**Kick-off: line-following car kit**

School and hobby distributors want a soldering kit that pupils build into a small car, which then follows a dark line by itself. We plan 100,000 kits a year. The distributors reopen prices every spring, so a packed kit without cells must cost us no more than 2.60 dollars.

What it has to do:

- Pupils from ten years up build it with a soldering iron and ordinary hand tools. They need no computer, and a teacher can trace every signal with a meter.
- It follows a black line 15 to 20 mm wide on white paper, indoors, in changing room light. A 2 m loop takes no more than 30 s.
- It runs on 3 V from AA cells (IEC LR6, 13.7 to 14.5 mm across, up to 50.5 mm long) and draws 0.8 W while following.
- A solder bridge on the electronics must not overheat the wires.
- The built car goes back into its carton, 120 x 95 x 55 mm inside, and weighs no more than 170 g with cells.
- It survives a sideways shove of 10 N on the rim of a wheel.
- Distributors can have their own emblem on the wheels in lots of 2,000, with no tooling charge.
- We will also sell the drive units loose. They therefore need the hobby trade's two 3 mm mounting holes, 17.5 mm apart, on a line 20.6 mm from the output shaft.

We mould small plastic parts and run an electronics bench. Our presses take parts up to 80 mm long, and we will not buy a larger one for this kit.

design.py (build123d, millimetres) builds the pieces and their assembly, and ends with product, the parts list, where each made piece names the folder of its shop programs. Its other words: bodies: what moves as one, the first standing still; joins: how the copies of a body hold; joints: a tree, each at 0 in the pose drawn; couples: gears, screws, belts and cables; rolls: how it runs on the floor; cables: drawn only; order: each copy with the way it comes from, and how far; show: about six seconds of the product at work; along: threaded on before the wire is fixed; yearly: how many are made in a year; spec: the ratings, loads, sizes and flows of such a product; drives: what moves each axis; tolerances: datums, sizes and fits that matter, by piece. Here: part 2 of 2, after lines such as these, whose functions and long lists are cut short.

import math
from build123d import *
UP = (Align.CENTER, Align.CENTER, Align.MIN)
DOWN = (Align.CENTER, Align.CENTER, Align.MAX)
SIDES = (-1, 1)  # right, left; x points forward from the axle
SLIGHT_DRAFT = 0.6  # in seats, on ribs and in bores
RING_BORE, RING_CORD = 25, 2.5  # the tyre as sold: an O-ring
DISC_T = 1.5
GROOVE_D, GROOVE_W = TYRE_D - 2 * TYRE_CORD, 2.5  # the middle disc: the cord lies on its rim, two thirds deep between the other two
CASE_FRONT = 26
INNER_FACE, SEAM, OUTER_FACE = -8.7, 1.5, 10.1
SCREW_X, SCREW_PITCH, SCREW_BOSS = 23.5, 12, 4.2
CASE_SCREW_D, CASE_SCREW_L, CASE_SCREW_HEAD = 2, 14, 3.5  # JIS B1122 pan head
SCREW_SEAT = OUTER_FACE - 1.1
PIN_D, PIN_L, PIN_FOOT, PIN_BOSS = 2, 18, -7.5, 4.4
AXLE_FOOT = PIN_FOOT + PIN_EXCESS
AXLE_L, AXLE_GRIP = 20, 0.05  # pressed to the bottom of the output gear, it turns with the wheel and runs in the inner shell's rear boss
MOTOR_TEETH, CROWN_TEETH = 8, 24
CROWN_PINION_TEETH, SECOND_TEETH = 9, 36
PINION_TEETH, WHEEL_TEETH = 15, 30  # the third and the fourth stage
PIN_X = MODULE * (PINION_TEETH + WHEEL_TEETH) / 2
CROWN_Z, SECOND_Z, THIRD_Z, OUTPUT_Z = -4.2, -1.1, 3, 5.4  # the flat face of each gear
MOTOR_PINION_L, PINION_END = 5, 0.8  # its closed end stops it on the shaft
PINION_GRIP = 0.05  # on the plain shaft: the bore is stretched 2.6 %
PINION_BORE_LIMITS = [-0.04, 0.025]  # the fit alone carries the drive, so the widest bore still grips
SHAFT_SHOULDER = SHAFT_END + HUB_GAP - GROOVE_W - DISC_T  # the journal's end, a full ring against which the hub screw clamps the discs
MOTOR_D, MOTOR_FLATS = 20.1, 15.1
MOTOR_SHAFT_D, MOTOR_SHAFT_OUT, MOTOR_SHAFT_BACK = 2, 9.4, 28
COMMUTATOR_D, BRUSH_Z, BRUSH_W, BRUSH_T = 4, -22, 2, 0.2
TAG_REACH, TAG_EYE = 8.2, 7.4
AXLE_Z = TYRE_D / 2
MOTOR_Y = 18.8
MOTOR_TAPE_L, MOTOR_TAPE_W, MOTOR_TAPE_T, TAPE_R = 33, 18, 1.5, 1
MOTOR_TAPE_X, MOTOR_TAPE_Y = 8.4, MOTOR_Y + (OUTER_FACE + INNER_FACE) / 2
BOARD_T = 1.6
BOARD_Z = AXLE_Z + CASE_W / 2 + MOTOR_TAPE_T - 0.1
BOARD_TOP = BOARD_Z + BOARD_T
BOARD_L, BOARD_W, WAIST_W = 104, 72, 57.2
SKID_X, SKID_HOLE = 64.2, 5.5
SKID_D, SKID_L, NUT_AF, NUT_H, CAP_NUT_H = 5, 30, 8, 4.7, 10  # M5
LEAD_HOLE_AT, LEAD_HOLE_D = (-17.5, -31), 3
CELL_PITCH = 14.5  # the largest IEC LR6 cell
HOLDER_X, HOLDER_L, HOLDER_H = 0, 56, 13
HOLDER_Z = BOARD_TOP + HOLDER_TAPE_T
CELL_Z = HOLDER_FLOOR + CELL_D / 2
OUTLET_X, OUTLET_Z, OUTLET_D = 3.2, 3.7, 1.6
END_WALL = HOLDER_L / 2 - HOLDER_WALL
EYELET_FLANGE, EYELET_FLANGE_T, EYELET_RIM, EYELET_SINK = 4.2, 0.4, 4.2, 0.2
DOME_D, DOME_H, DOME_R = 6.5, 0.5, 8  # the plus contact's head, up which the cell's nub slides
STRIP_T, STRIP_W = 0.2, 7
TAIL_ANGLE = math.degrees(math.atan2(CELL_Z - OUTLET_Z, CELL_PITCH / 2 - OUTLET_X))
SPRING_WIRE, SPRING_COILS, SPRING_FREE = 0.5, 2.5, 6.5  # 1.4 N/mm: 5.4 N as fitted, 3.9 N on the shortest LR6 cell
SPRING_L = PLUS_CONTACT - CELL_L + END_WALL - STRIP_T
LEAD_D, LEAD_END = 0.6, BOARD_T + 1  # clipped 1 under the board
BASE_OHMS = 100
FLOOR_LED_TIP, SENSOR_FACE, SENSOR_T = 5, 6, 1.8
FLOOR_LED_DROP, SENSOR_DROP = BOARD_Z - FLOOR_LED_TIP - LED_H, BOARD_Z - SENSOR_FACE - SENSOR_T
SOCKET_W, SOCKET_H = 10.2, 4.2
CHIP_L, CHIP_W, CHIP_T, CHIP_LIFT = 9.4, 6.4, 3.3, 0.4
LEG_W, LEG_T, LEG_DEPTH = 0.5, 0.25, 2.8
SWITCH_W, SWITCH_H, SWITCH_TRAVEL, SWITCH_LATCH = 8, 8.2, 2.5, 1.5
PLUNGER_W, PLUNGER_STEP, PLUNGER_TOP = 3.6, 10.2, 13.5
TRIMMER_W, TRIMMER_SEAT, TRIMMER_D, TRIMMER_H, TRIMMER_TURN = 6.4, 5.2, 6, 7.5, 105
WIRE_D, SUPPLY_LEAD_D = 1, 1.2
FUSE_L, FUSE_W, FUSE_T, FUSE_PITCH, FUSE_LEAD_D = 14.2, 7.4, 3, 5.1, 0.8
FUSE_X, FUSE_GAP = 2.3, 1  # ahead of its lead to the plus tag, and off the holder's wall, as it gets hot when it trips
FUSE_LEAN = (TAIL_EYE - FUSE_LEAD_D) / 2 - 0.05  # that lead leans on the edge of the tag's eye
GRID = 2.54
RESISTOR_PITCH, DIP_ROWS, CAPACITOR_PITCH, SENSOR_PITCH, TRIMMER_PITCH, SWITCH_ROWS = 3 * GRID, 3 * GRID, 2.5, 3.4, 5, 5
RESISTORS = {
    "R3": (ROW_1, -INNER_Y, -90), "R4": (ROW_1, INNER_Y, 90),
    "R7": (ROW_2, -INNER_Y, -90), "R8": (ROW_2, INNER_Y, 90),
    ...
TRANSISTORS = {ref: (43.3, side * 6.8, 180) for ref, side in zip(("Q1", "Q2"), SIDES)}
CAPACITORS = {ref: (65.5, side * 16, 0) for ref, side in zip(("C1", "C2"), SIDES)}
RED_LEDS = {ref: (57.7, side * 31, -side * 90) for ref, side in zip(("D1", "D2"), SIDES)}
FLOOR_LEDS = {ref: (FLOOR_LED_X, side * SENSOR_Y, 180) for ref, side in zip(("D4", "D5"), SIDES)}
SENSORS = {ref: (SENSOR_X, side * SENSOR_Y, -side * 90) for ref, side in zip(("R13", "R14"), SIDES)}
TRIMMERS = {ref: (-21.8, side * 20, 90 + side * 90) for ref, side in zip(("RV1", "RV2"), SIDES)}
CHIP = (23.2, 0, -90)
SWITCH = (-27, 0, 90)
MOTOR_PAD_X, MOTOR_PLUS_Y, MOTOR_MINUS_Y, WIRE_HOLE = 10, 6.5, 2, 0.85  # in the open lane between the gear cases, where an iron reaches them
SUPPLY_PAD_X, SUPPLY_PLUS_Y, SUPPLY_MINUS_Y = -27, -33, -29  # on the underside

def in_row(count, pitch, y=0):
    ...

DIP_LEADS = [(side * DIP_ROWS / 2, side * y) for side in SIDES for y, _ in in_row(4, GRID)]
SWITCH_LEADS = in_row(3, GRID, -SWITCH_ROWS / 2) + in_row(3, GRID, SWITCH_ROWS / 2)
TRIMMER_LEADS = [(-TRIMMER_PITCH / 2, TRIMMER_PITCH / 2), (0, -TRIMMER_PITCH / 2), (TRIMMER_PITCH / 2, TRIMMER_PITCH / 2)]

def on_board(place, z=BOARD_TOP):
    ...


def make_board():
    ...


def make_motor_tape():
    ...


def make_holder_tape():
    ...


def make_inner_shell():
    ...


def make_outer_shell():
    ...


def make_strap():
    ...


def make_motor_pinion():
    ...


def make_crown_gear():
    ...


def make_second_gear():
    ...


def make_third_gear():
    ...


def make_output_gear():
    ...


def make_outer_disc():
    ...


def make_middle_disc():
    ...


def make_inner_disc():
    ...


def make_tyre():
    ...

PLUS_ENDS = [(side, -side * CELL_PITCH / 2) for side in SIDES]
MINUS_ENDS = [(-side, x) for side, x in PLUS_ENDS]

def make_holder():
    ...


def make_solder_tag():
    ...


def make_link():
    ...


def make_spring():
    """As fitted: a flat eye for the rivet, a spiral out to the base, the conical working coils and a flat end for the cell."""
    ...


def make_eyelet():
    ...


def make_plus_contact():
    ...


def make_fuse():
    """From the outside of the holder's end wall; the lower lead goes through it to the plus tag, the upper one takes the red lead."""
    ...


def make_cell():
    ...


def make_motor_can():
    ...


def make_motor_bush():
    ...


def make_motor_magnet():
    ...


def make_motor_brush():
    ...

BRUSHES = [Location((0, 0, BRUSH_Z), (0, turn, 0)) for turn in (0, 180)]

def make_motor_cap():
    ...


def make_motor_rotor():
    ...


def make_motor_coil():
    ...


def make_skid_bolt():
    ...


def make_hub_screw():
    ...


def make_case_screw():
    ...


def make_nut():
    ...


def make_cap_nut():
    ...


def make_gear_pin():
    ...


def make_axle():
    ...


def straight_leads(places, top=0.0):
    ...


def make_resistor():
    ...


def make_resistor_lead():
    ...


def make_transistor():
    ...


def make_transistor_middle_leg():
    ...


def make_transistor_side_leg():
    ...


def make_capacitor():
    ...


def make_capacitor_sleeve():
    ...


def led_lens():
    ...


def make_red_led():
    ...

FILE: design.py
def make_floor_led():
    with BuildPart() as led:
        add(led_lens())
        with Locations(*[(x, 0, -FLOOR_LED_DROP) for x, _ in in_row(2, GRID)]):
            add(make_floor_led_lead(), mode=Mode.SUBTRACT)
    return led.part


def make_floor_led_lead():
    with BuildPart() as lead:
        add(straight_leads([(0, 0)], FLOOR_LED_DROP + 2))
        with Locations((0, 0, FLOOR_LED_DROP + 2)):  # the post that is cast into the lens
            Box(1.6, LEAD_D + 0.1, 2.2, align=UP)
    return lead.part


def make_photoresistor():
    with BuildPart() as cell:
        with BuildSketch():
            Circle(2.55)
            Rectangle(6, 4.3, mode=Mode.INTERSECT)
        extrude(amount=SENSOR_T)
        fillet(cell.edges().group_by(Axis.Z)[-1], 0.4)
        with Locations(*in_row(2, SENSOR_PITCH)):
            Cylinder(LEAD_D / 2, SENSOR_T, align=UP, mode=Mode.SUBTRACT)
    return cell.part


def make_photoresistor_lead():
    with BuildPart() as lead:  # clipped flush with the board's top
        with Locations((0, 0, -BOARD_T)):
            Cylinder(LEAD_D / 2, BOARD_T + SENSOR_DROP + SENSOR_T, align=UP)
    return lead.part


def make_socket():
    with BuildPart() as socket:
        Box(SOCKET_W, SOCKET_W, SOCKET_H, align=UP)
        with Locations((0, 0, SOCKET_H)):
            Box(4.6, SOCKET_W, 1.2, align=DOWN, mode=Mode.SUBTRACT)
            with Locations(*DIP_LEADS):
                Box(1.4, 1.8, 0.5, align=DOWN, mode=Mode.SUBTRACT)
                Box(LEG_T - 0.02, LEG_W - 0.02, LEG_DEPTH + 0.3, align=DOWN, mode=Mode.SUBTRACT)
        Box(3, 5, SOCKET_H, align=UP, mode=Mode.SUBTRACT)
        with Locations((0, SOCKET_W / 2)):  # notch at pin 1
            Cylinder(1, SOCKET_H, align=UP, mode=Mode.SUBTRACT)
        add(straight_leads(DIP_LEADS))
    return socket.part


def make_comparator():
    with BuildPart() as chip:
        with BuildSketch():
            Rectangle(CHIP_W, CHIP_L)
        extrude(amount=LEG_T, both=True)
        for face in (chip.faces().sort_by(Axis.Z)[end] for end in (0, -1)):
            extrude(face, CHIP_T / 2 - LEG_T, taper=8)
        with Locations((0, CHIP_L / 2 - 0.4, CHIP_T / 2)):  # notch at pin 1
            Cylinder(0.9, 1.2, mode=Mode.SUBTRACT)
    return chip.part


def make_comparator_leg():
    shoulder = CHIP_T / 2 + CHIP_LIFT + 0.5
    with BuildPart() as leg:
        with BuildSketch(Plane.XZ) as side:
            inside, outside = DIP_ROWS / 2 - LEG_T / 2, DIP_ROWS / 2 + LEG_T / 2
            tip = -shoulder + 0.5 - LEG_DEPTH
            Polygon((CHIP_W / 2, LEG_T / 2), (CHIP_W / 2, -LEG_T / 2), (inside, -LEG_T / 2), (inside, tip), (outside, tip), (outside, LEG_T / 2), align=None)
            fillet(side.vertices().group_by(Axis.Y)[-1].sort_by(Axis.X)[-1], 0.35)
        extrude(amount=0.7, both=True)
        with Locations(*[(DIP_ROWS / 2, side * (LEG_W + 1) / 2, -shoulder) for side in SIDES]):
            Box(1, 1, LEG_DEPTH, align=DOWN, mode=Mode.SUBTRACT)
    return leg.part


def make_switch_body():
    with BuildPart() as body:
        Box(SWITCH_W, SWITCH_W, SWITCH_H, align=UP)
        chamfer(body.edges().group_by(Axis.Z)[-1], 0.2)
        with Locations(*[(side * SWITCH_W / 2, y, 3) for side in SIDES for y in (-2, 2)]):  # where the cover snaps on the base
            Box(0.8, 1.8, 3, mode=Mode.SUBTRACT)
        with Locations((0, 0, SWITCH_H)):
            Box(PLUNGER_W + 0.2, PLUNGER_W + 0.2, 1, align=DOWN, mode=Mode.SUBTRACT)
        with Locations((0, 0, SWITCH_H - 0.8)):
            Box(PLUNGER_W + 1.4, PLUNGER_W + 1.4, 1.5 + SWITCH_TRAVEL, align=DOWN, mode=Mode.SUBTRACT)
        add(straight_leads(SWITCH_LEADS))
    return body.part


def make_switch_plunger():
    with BuildPart() as plunger:
        with Locations((0, 0, PLUNGER_STEP)):
            Box(3, 2, PLUNGER_TOP - PLUNGER_STEP, align=UP)
            chamfer(plunger.edges().group_by(Axis.Z)[-1], 0.3)
            Box(PLUNGER_W, PLUNGER_W, PLUNGER_STEP - SWITCH_H + 1, align=DOWN)
        with Locations((0, 0, SWITCH_H - 0.8)):  # foot
            Box(PLUNGER_W + 1.2, PLUNGER_W + 1.2, 1.5, align=DOWN)
    return plunger.part


def make_trimmer_body():
    with BuildPart() as body:
        with BuildSketch(Plane.XY.offset(TRIMMER_SEAT)) as plan:
            Rectangle(TRIMMER_W, TRIMMER_W + 0.6)
            fillet(plan.vertices().group_by(Axis.Y)[0], 2)
        extrude(amount=-2.4)
        Hole(1.25, 2 * TRIMMER_H)
        with Locations(*TRIMMER_LEADS):  # it stands on the shoulders of its legs
            Box(1.3, 0.6, TRIMMER_SEAT - 2.4, align=UP)
        add(straight_leads(TRIMMER_LEADS))
    return body.part


def make_trimmer_rotor():
    with BuildPart() as rotor:
        with Locations((0, 0, TRIMMER_SEAT)):
            Cylinder(TRIMMER_D / 2, TRIMMER_H - TRIMMER_SEAT, align=UP)
            fillet(rotor.edges().group_by(Axis.Z)[-1], 0.4)
            Cylinder(1.2, 2.4, align=DOWN)
        with Locations((0, 0, TRIMMER_SEAT - 2.4)):  # staked under the body
            Cylinder(1.6, 0.5, align=DOWN)
        with Locations((0, 0, TRIMMER_H)):  # cross slot for the screwdriver
            Box(0.8, 4.4, 1.4, align=DOWN, mode=Mode.SUBTRACT)
            Box(3, 0.8, 1.4, align=DOWN, mode=Mode.SUBTRACT)
            Cone(0.6, 1.4, 0.8, align=DOWN, mode=Mode.SUBTRACT)
    return rotor.part


# Places. The left drive is the right one turned half a turn about x.
DRIVES = [Location((0, side * MOTOR_Y, AXLE_Z), (-side * 90, 0, 0)) for side in SIDES]
MOTORS = [drive * Plane((CASE_FRONT, 0, 0), x_dir=(0, 1, 0), z_dir=(-1, 0, 0)).location for drive in DRIVES]
HOLDER = Location((HOLDER_X, 0, HOLDER_Z))
CHIP_SEAT = on_board(CHIP, BOARD_TOP + SOCKET_H + CHIP_LIFT + CHIP_T / 2)
HALF_TURN = (Rot(0, 0, 0), Rot(0, 0, 180))


def in_drives(x, z, turn=0):
    return [drive * Location((x, 0, z), (0, 0, turn)) for drive in DRIVES]


def on_end_wall(side, x, off):
    """A place on the inside of the holder's end wall, at the height of the cells, with z toward them."""
    return HOLDER * Location((x, side * (END_WALL - off), CELL_Z), (side * 90, 0, 0))


def in_cradle(side, x, turn=0):
    """A strip's place, flat on the drafted wall."""
    return on_end_wall(side, x, 0) * Rot(-side * SLIGHT_DRAFT, 0, turn)


def under_board(place):
    return on_board(place, BOARD_Z) * Rot(180, 0, 0)


def copies(piece, places):
    return [place * piece for place in places]


if __name__ == "__main__":
    front, rear = CELL_PITCH / 2, -CELL_PITCH / 2
    assembly = Compound(children=[
        Pos(0, 0, BOARD_Z) * make_board(),  # Board-1
        *copies(make_motor_tape(), [Pos(MOTOR_TAPE_X, side * MOTOR_TAPE_Y, BOARD_Z - MOTOR_TAPE_T) for side in SIDES]),  # Motor tape
        *copies(make_inner_shell(), [place * Rot(180, 0, 0) for place in in_drives(0, SEAM)]),  # Inner shell
        *copies(make_outer_shell(), in_drives(0, SEAM)),  # Outer shell
        *copies(make_case_screw(), [drive * Pos(SCREW_X, side * SCREW_PITCH / 2, SCREW_SEAT) for drive in DRIVES for side in SIDES]),  # Case screw
        *copies(make_gear_pin(), in_drives(PIN_X, PIN_FOOT)),  # Gear pin
        *copies(make_axle(), in_drives(0, AXLE_FOOT)),  # Axle
        *copies(make_strap(), DRIVES),  # Strap
        *copies(make_motor_can(), MOTORS),  # Motor can
        *copies(make_motor_cap(), MOTORS),  # Motor cap
        *copies(make_motor_bush(), MOTORS),  # Motor bush
        *copies(make_motor_magnet(), [motor * turn for motor in MOTORS for turn in HALF_TURN]),  # Motor magnet
        *copies(make_motor_brush(), [motor * place for motor in MOTORS for place in BRUSHES]),  # Motor brush
        *copies(make_motor_rotor(), MOTORS),  # Motor rotor
        *copies(make_motor_coil(), [motor * Rot(0, 0, 120 * k) for motor in MOTORS for k in range(3)]),  # Motor coil
        *copies(make_motor_pinion(), [motor * Location((0, 0, MOTOR_SHAFT_OUT + PINION_END), (180, 0, 180 / MOTOR_TEETH)) for motor in MOTORS]),  # Motor pinion
        *copies(make_crown_gear(), in_drives(PIN_X, CROWN_Z)),  # Crown gear
        *copies(make_second_gear(), in_drives(0, SECOND_Z, 180)),  # Second gear
        *copies(make_third_gear(), in_drives(PIN_X, THIRD_Z)),  # Third gear
        *copies(make_output_gear(), in_drives(0, OUTPUT_Z)),  # Output gear
        *copies(make_inner_disc(), in_drives(0, SHAFT_SHOULDER)),  # Inner disc
        *copies(make_middle_disc(), in_drives(0, SHAFT_SHOULDER + DISC_T)),  # Middle disc
        *copies(make_outer_disc(), in_drives(0, SHAFT_SHOULDER + DISC_T + GROOVE_W)),  # Outer disc
        *copies(make_tyre(), in_drives(0, SHAFT_SHOULDER + DISC_T + GROOVE_W / 2)),  # Tyre
        *copies(make_hub_screw(), in_drives(0, SHAFT_SHOULDER + 2 * DISC_T + GROOVE_W)),  # Hub screw
        Pos(SKID_X, 0, BOARD_TOP) * make_skid_bolt(),  # Skid bolt-1
        Pos(SKID_X, 0, BOARD_Z - NUT_H) * make_nut(),  # Nut-1
        Location((SKID_X, 0, CAP_NUT_H), (180, 0, 0)) * make_cap_nut(),  # Cap nut-1
        Pos(HOLDER_X, 0, BOARD_TOP) * make_holder_tape(),  # Holder tape-1
        HOLDER * make_holder(),  # Holder-1
        *copies(make_solder_tag(), [in_cradle(-1, front, 180 - TAIL_ANGLE), in_cradle(-1, rear, TAIL_ANGLE)]),  # Solder tag
        in_cradle(1, 0) * make_link(),  # Link-1
        HOLDER * Pos(OUTLET_X + FUSE_LEAN, -HOLDER_L / 2, OUTLET_Z) * make_fuse(),  # Fuse-1
        *copies(make_plus_contact(), [on_end_wall(*end, STRIP_T) for end in PLUS_ENDS]),  # Plus contact
        *copies(make_spring(), [on_end_wall(*end, STRIP_T) for end in MINUS_ENDS]),  # Spring
        *copies(make_eyelet(), [on_end_wall(*end, STRIP_T + SPRING_WIRE) for end in MINUS_ENDS]),  # Eyelet
        *copies(make_cell(), [on_end_wall(*end, STRIP_T + SPRING_L) for end in MINUS_ENDS]),  # Cell
        *copies(make_resistor(), map(on_board, RESISTORS.values())),  # Resistor
        *copies(make_resistor_lead(), [on_board(place) * turn for place in RESISTORS.values() for turn in HALF_TURN]),  # Resistor lead
        *copies(make_transistor(), map(on_board, TRANSISTORS.values())),  # Transistor
        *copies(make_transistor_middle_leg(), map(on_board, TRANSISTORS.values())),  # Transistor middle leg
        *copies(make_transistor_side_leg(), [on_board(place) * turn for place in TRANSISTORS.values() for turn in HALF_TURN]),  # Transistor side leg
        *copies(make_capacitor(), map(on_board, CAPACITORS.values())),  # Capacitor
        *copies(make_capacitor_sleeve(), map(on_board, CAPACITORS.values())),  # Capacitor sleeve
        *copies(make_red_led(), map(on_board, RED_LEDS.values())),  # Red LED
        *copies(make_floor_led(), [under_board(place) * Pos(0, 0, FLOOR_LED_DROP) for place in FLOOR_LEDS.values()]),  # Floor LED
        *copies(make_floor_led_lead(), [under_board(place) * Pos(*lead) for place in FLOOR_LEDS.values() for lead in in_row(2, GRID)]),  # Floor LED lead
        *copies(make_photoresistor(), [under_board(place) * Pos(0, 0, SENSOR_DROP) for place in SENSORS.values()]),  # Photoresistor
        *copies(make_photoresistor_lead(), [under_board(place) * Pos(*lead) for place in SENSORS.values() for lead in in_row(2, SENSOR_PITCH)]),  # Photoresistor lead
        on_board(CHIP) * make_socket(),  # Socket-1
        CHIP_SEAT * make_comparator(),  # Comparator-1
        *copies(make_comparator_leg(), [CHIP_SEAT * turn * Pos(0, y) for turn in HALF_TURN for y, _ in in_row(4, GRID)]),  # Comparator leg
        on_board(SWITCH) * make_switch_body(),  # Switch body-1
        on_board(SWITCH) * make_switch_plunger(),  # Switch plunger-1
        *copies(make_trimmer_body(), map(on_board, TRIMMERS.values())),  # Trimmer body
        *copies(make_trimmer_rotor(), map(on_board, TRIMMERS.values())),  # Trimmer rotor
    ])


def named(piece, count, unit=0):
    """The copies of a piece that belong to one unit: named("Case screw", 2, 1) gives the third and the fourth."""
    return [f"{piece}-{unit * count + k + 1}" for k in range(count)]


def put(names, way=None, travel=None):
    return {"put": names} | ({"from": way, "travel": travel} if way else {})


def made(folder, material, finish, **more):
    return {"folder": folder, "material": material, "finish": finish, **more}


def bought(name, material, finish, grams, **more):
    return {"bought": name, "material": material, "finish": finish, "grams": grams, **more}


MOTOR = "small brushed DC motor 130, 3-6 V, 4800 rpm and 0.5 A stalled at 3 V, plain 2 mm shaft"
RESISTOR = f"metal film resistor 0.25 W (4 x 51, 2 x {BASE_OHMS}, 2 x 1k, 2 x 3k3)"
TRANSISTOR = "PNP transistor S8550, TO-92, 25 V 0.7 A"
CAPACITOR = "electrolytic capacitor 100 uF 25 V, 6.3 x 11"
FLOOR_LED = "LED 5 mm, clear lens, red light, 2 V 30 mA"
PHOTORESISTOR = "photoresistor GL5516, 5 mm"
COMPARATOR = "dual comparator LM393, DIP-8"
PUSH_SWITCH = "self-locking push switch 8 x 8, two poles, six pins"
TRIMMER = "trimmer potentiometer RM-065, 10k"
YELLOW, WHITE, BLACK = "#dcd02c plastic", "#f0ecdc plastic", "#1e1f21 plastic"

pieces = {
    "Board": made("board", "FR4", "#0f6b68 mask"),
    "Motor tape": made("motor_tape", "foam", "#dcdcd4 foam"),
    "Holder tape": made("holder_tape", "foam", "#dcdcd4 foam"),
    "Inner shell": made("inner_shell", "ABS", YELLOW),
    "Outer shell": made("outer_shell", "ABS", YELLOW),
    "Strap": made("strap", "TPU", "clear", flexible=True),
    "Motor pinion": made("motor_pinion", "acetal (POM)", WHITE),
    "Crown gear": made("crown_gear", "acetal (POM)", WHITE),
    "Second gear": made("second_gear", "acetal (POM)", WHITE),
    "Third gear": made("third_gear", "acetal (POM)", WHITE),
    "Output gear": made("output_gear", "acetal (POM)", WHITE),
    "Inner disc": made("inner_disc", "acrylic", BLACK),
    "Middle disc": made("middle_disc", "acrylic", BLACK),
    "Outer disc": made("outer_disc", "acrylic", BLACK),
    "Tyre": bought(f"silicone O-ring {RING_BORE} x {RING_CORD}, 50 Shore A, drawn stretched", "silicone", "#c8381e rubber", 0.49),
    "Holder": made("holder", "ABS", WHITE),
    "Solder tag": made("solder_tag", "brass C260", "tin"),
    "Link": made("link", "brass C260", "tin"),
    "Spring": bought(f"conical battery spring for AA cells, with rivet eye, wire {SPRING_WIRE}, free length {SPRING_FREE}, nickel-plated", "spring steel", "nickel", 0.11),
    "Eyelet": bought(f"tubular rivet 3 x 0.4 x 3, flat head {EYELET_FLANGE}, nickel-plated brass", "brass", "nickel", 0.1, set=True),
    "Plus contact": bought(f"battery contact eyelet 3 x 0.4 x 2.5, domed head {DOME_D}, nickel-plated brass", "brass", "nickel", 0.14, set=True),
    "Cell": {"bought": "CELL AA", "finish": "#1730a0 paint", "grams": 23},
    "Fuse": bought("resettable fuse, radial leads, holds 1.1 A, trips at 2.2 A, 30 V", "epoxy", "#d8a020 plastic", 0.5),
    "Gear pin": {"bought": f"ISO2338 {PIN_D}x{PIN_L}", "finish": "ground steel"},
    "Axle": {"bought": f"ISO2338 {PIN_D}x{AXLE_L}", "finish": "ground steel"},
    "Case screw": bought("tapping screw JIS B1122 2 x 14, pan head", "steel", "nickel", 0.35, threads=[{"male": True, "d": CASE_SCREW_D, "pitch": -0.8, "from": [0, 0, 0], "to": [0, 0, -CASE_SCREW_L]}]),
    "Hub screw": {"bought": "TAPPING 2.2x7", "finish": "blackened steel"},
    "Skid bolt": bought("pan head screw JIS B1111 M5 x 30, cross recess", "steel", "nickel", 5.2, threads=[{"male": True, "d": SKID_D, "pitch": 0.8, "from": [0, 0, 0], "to": [0, 0, -SKID_L]}]),
    "Nut": {"bought": "ISO4032 M5", "finish": "nickel"},
    "Cap nut": {"bought": "DIN1587 M5", "finish": "nickel"},
    "Motor can": bought(MOTOR, "steel", "zinc steel", 5.2),
    "Motor cap": bought(MOTOR, "nylon", "#c0281e plastic", 0.9),
    "Motor bush": bought(MOTOR, "bronze", "bronze", 0.2),
    "Motor magnet": bought(MOTOR, "ferrite", "#303030 plastic", 2.1),
    "Motor brush": bought(MOTOR, "phosphor bronze", "brass", 0.05),
    "Motor rotor": bought(MOTOR, "steel", "steel", 5),
    "Motor coil": bought(MOTOR, "copper", "copper", 0.5),
    "Resistor": bought(RESISTOR, "ceramic", "#3c9cb4 plastic", 0.1),
    "Resistor lead": bought(RESISTOR, "copper", "tin", 0.01),
    "Transistor": bought(TRANSISTOR, "epoxy", BLACK, 0.15),
    "Transistor middle leg": bought(TRANSISTOR, "copper", "tin", 0.015),
    "Transistor side leg": bought(TRANSISTOR, "copper", "tin", 0.015),
    "Capacitor": bought(CAPACITOR, "aluminium", "aluminium", 0.45),
    "Capacitor sleeve": bought(CAPACITOR, "PVC", BLACK, 0.05),
    "Red LED": bought("LED 5 mm, red, 2 V 30 mA", "epoxy", "#e01018 plastic", 0.22),
    "Floor LED": bought(FLOOR_LED, "epoxy", "clear", 0.2),
    "Floor LED lead": bought(FLOOR_LED, "steel", "tin", 0.05),
    "Photoresistor": bought(PHOTORESISTOR, "ceramic", "#c8a088 plastic", 0.1),
    "Photoresistor lead": bought(PHOTORESISTOR, "copper", "tin", 0.06),
    "Socket": bought("IC socket DIP-8, 7.62 rows", "PBT", BLACK, 0.45),
    "Comparator": bought(COMPARATOR, "epoxy", BLACK, 0.35),
    "Comparator leg": bought(COMPARATOR, "copper", "tin", 0.015),
    "Switch body": bought(PUSH_SWITCH, "PA66", "#8c8c84 plastic", 0.8),
    "Switch plunger": bought(PUSH_SWITCH, "POM", WHITE, 0.12),
    "Trimmer body": bought(TRIMMER, "PBT", "#1c4c9c plastic", 0.25),
    "Trimmer rotor": bought(TRIMMER, "nylon", WHITE, 0.08),
}

bodies = {"chassis": ["Board-1"], "plunger": ["Switch plunger-1"]}
joints = [{"name": "switch", "type": "slide", "on": "chassis", "moves": "plunger", "at": [SWITCH[0], 0, BOARD_TOP + PLUNGER_TOP], "axis": [0, 0, -1], "range": [0, SWITCH_TRAVEL], "holds_by": ["Switch body-1", "Switch plunger-1"]}]
joins, couples, drives, cables, gear_motors = [], [], [], [], []

# Supply: one rail, 3 V from two AA cells, 0.25 A in use and 1 A at most, with both motors stalled.
#   cells - resettable fuse F1 (1.1 A) on the plus tag - red and yellow leads - pads J1; SW1 in minus is the only stop, and cuts both drives
#   right motor: Q1 (S8550, 0.7 A) from comparator pin 1, two wires from pads J2, flyback diode D6; left motor: Q2 from pin 7, J3, D7
#   the side whose sensor sees the line stops; the wheels are driven forward only; there are no brakes, encoders or fans
for n, (side, hand) in enumerate(zip(SIDES, ("right", "left"))):
    one = {piece: f"{piece}-{n + 1}" for piece in pieces}
    out = [0, side, 0]
    wheel, third, second, crown, rotor, trimmer = (f"{hand} {name}" for name in ("wheel", "third gear", "second gear", "crown gear", "rotor", "trimmer"))
    bodies[wheel] = [one[piece] for piece in ("Output gear", "Axle", "Inner disc", "Middle disc", "Outer disc", "Tyre", "Hub screw")]
    bodies[third], bodies[second], bodies[crown] = [one["Third gear"]], [one["Second gear"]], [one["Crown gear"]]
    bodies[rotor] = [one["Motor rotor"], *named("Motor coil", 3, n), one["Motor pinion"]]
    bodies[trimmer] = [one["Trimmer rotor"]]
    for body, x in ((wheel, 0), (third, PIN_X), (second, 0), (crown, PIN_X)):
        joints.append({"name": body, "type": "hinge", "on": "chassis", "moves": body, "at": [x, side * MOTOR_Y, AXLE_Z], "axis": [0, 1, 0]})
    joints.append({"name": rotor, "type": "hinge", "on": "chassis", "moves": rotor, "at": [CASE_FRONT, side * MOTOR_Y, AXLE_Z], "axis": [1, 0, 0]})
    joints.append({"name": trimmer, "type": "hinge", "on": "chassis", "moves": trimmer, "at": [*list(TRIMMERS.values())[n][:2], BOARD_TOP], "axis": [0, 0, 1], "range": [-TRIMMER_TURN, TRIMMER_TURN], "holds_by": [one["Trimmer body"], one["Trimmer rotor"]]})
    couples += [
        {"follows": third, "drive": wheel, "ratio": -WHEEL_TEETH / PINION_TEETH, "between": [one["Third gear"], one["Output gear"]]},
        {"follows": second, "drive": third, "ratio": -WHEEL_TEETH / PINION_TEETH, "between": [one["Second gear"], one["Third gear"]]},
        {"follows": crown, "drive": second, "ratio": -SECOND_TEETH / CROWN_PINION_TEETH, "between": [one["Crown gear"], one["Second gear"]]},
        {"follows": rotor, "drive": crown, "ratio": side * CROWN_TEETH / MOTOR_TEETH, "between": [one["Motor pinion"], one["Crown gear"]]},
    ]
    drives.append({"joint": wheel, "by": [one["Motor can"], one["Motor rotor"]], "rated": 0.01, "peak": 0.04, "speed": 600})
    joins += [
        ["Board-1", one["Motor tape"], "glue"], [one["Motor tape"], one["Inner shell"], "glue"], [one["Motor tape"], one["Outer shell"], "glue"],  # the tape's own adhesive
        [one["Gear pin"], one["Inner shell"], "press"],
        [one["Axle"], one["Output gear"], "press"],
        [one["Motor pinion"], one["Motor rotor"], "press"],
        [one["Strap"], one["Inner shell"], "snap"], [one["Strap"], one["Outer shell"], "snap"],  # stretched over the hooks
        [one["Cell"], "Holder-1", "snap"],
    ]

    motor = [one[piece] for piece in ("Motor can", "Motor cap", "Motor bush", "Motor rotor")] + named("Motor magnet", 2, n) + named("Motor brush", 2, n) + named("Motor coil", 3, n)
    gear_motors += [
        {"group": f"{hand} motor", "steps": [put(motor), put([one["Motor pinion"]], [-1, 0, 0], 8)]},
        {"group": f"{hand} output shaft", "steps": [put([one["Output gear"]]), put([one["Axle"]], [0, -side, 0], 10)]},
        {"group": f"{hand} gear motor", "steps": [  # built lying on its inner shell: gears and discs rest by their weight, and the driver pushes against the bench
            put([one["Inner shell"]]), put([one["Gear pin"]], out, 15), put([one["Crown gear"]], out, 20), put([f"@{hand} motor"], out, 25),
            *[put([name], out, 20) for name in (one["Second gear"], one["Third gear"], f"@{hand} output shaft", one["Outer shell"])],
            put(named("Case screw", 2, n), out, 18), put([one["Strap"]], [1, 0, 0], 30),
            *[put([one[piece]], out, 12) for piece in ("Inner disc", "Middle disc", "Outer disc", "Hub screw")],
            put([one["Tyre"]], out, 12),  # stretched over the outer disc
        ]},
        put([one["Motor tape"]], [0, 0, -1], 10),
        put([f"@{hand} gear motor"], [0, 0, -1], 35),  # with its wires on the tags; their other ends are soldered into the board afterwards
    ]

    # motor wires: from the tags on the inner flat, back along the lane between the motors and up into the board, red to the square pad
    tag_x, tag_y = CASE_FRONT - BRUSH_Z, MOTOR_Y - MOTOR_FLATS / 2 - WIRE_D / 2
    for way, finish, lane_y, pad_y in ((1, "red plastic", 5, MOTOR_PLUS_Y), (-1, "black plastic", 3, MOTOR_MINUS_Y)):
        cables.append({"d": WIRE_D, "finish": finish, "through": [
            ["chassis", [tag_x, side * tag_y, AXLE_Z + way * TAG_EYE], [-0.5, -side * 0.8, 0]],
            ["chassis", [tag_x - 12, side * lane_y, AXLE_Z + way * 4], [-1, 0, -way * 0.1]],
            ["chassis", [MOTOR_PAD_X + 7, side * pad_y, AXLE_Z + 3], [-1, 0, 0.3]],
            ["chassis", [MOTOR_PAD_X, side * pad_y, BOARD_Z - 0.1], [0, 0, 1]]]})

# supply leads: red from the fuse, yellow from its solder tag through the end wall, and both down the hole in the right wing
for way, finish, pad_y in ((1, "#c0281e plastic", SUPPLY_PLUS_Y), (-1, "#c8b020 plastic", SUPPLY_MINUS_Y)):
    x, z, hole = HOLDER_X + way * OUTLET_X, HOLDER_Z + OUTLET_Z, (LEAD_HOLE_AT[0], LEAD_HOLE_AT[1] - way * 0.62)
    if way > 0:
        start = [
            ["chassis", [x + FUSE_LEAN - FUSE_X - 0.1, -HOLDER_L / 2 - FUSE_GAP - FUSE_T / 2, z + FUSE_PITCH], [-1, 0, 0]],
            ["chassis", [x - 10.2, -32.8, z + 1.8], [-1, 0, -0.75]]]
    else:
        start = [
            ["chassis", [x, STRIP_T - END_WALL, z], [0, -1, 0]],
            ["chassis", [x, 0.3 - HOLDER_L / 2, z], [0, -1, 0]],
            ["chassis", [x - 4.5, -31.6, z - 0.8], [-1, 0, -0.2]]]
    cables.append({"d": SUPPLY_LEAD_D, "finish": finish, "through": [
        *start,
        ["chassis", [hole[0] + 4, hole[1], BOARD_TOP + 1.6], [-1, 0.1, -0.15]],
        ["chassis", [*hole, BOARD_Z + BOARD_T / 2], [-0.5, 0, -0.87]],
        ["chassis", [hole[0] - 4.5, (hole[1] + pad_y) / 2, BOARD_Z - 1.9], [-1, -way * 0.2, 0]],
        ["chassis", [SUPPLY_PAD_X, pad_y, BOARD_Z - SUPPLY_LEAD_D / 2 - 0.1], [-1, 0, 0.1]]]})

soldered = named("Resistor lead", 20) + named("Transistor middle leg", 2) + named("Transistor side leg", 4) + named("Capacitor", 2) + named("Red LED", 2)
soldered += named("Floor LED lead", 4) + named("Photoresistor lead", 4) + named("Trimmer body", 2) + ["Socket-1", "Switch body-1"]
joins += [[name, "Board-1", "solder"] for name in soldered]
joins += [[leg, "Socket-1", "press"] for leg in named("Comparator leg", 8)]  # held by the socket's spring contacts
joins += [["Board-1", "Holder tape-1", "glue"], ["Holder tape-1", "Holder-1", "glue"]]
joins += [[eyelet, "Holder-1", "stake"] for eyelet in named("Eyelet", 2) + named("Plus contact", 2)]
joins += [["Plus contact-1", "Solder tag-1", "stake"], ["Fuse-1", "Solder tag-1", "solder"]]
joins += [[eyelet, spring, "stake"] for eyelet, spring in zip(named("Eyelet", 2), named("Spring", 2))]  # riveted with the strip

ABOVE, BELOW, LEFT, RIGHT = [0, 0, 1], [0, 0, -1], [0, 1, 0], [0, -1, 0]
order = [
    put(["Board-1"]),
    put(named("Resistor", 10) + named("Resistor lead", 20), ABOVE, 8),
    put(["Socket-1"], ABOVE, 8),
    put(["Switch body-1", "Switch plunger-1"], ABOVE, 8),
    put(named("Trimmer body", 2) + named("Trimmer rotor", 2), ABOVE, 8),
    put(named("Transistor", 2) + named("Transistor middle leg", 2) + named("Transistor side leg", 4), ABOVE, 8),
    put(named("Capacitor", 2) + named("Capacitor sleeve", 2), ABOVE, 8),
    put(named("Red LED", 2), ABOVE, 8),
    {"group": "holder", "steps": [
        put(["Holder-1"]),
        put(named("Solder tag", 2), LEFT, 5),  # the minus tag with its lead, which is soldered on beforehand and is drawn out through the wall
        put(["Link-1"], RIGHT, 5),
        put(["Plus contact-1", "Spring-2"], LEFT, 5), put(["Eyelet-2"], LEFT, 6),
        put(["Plus contact-2", "Spring-1"], RIGHT, 5), put(["Eyelet-1"], RIGHT, 6),
        put(["Fuse-1"], RIGHT, 8),  # after the rivets, whose setting tool needs its place
    ]},
    put(["Holder tape-1"], ABOVE, 15),
    put(["@holder"], ABOVE, 20),
    put(["Skid bolt-1"], ABOVE, 35), put(["Nut-1"], BELOW, 30), put(["Cap nut-1"], BELOW, 10),
    put(named("Photoresistor", 2) + named("Photoresistor lead", 4), BELOW, 35),
    put(named("Floor LED", 2) + named("Floor LED lead", 4), BELOW, 35),
    *gear_motors,
    put(["Comparator-1"] + named("Comparator leg", 8), ABOVE, 10),
    put(["Cell-1"], ABOVE, 20), put(["Cell-2"], ABOVE, 20),  # minus end first, against the spring
]

product = {
    "name": "D2-1 line following car",
    "yearly": 100000,
    "pieces": pieces,
    "bodies": bodies,
    "joins": joins,
    "joints": joints,
    "couples": couples,
    "drives": drives,
    "rolls": {"along": [1, 0, 0], "wheels": [["right wheel", "Tyre-1"], ["left wheel", "Tyre-2"]]},
    "cables": cables,
    "order": order,
    "tolerances": {"Motor pinion": {"features": [{"at": [0, 0, MOTOR_PINION_L / 2], "d": MOTOR_SHAFT_D - PINION_GRIP, "size": PINION_BORE_LIMITS}]}},
    "show": [
        {"move": {"switch": SWITCH_TRAVEL}, "seconds": 0.4},
        {"move": {"switch": SWITCH_LATCH}, "light": True, "seconds": 0.3},
        {"move": {"right trimmer": 40, "left trimmer": -40}, "seconds": 0.8},
        {"move": {"roll": 240}, "seconds": 4.5, "steady": True},
    ],
    "spec": {"size": [BOARD_L, None, 50], "grams": 153, "volts": 3, "watts": 0.8},
}
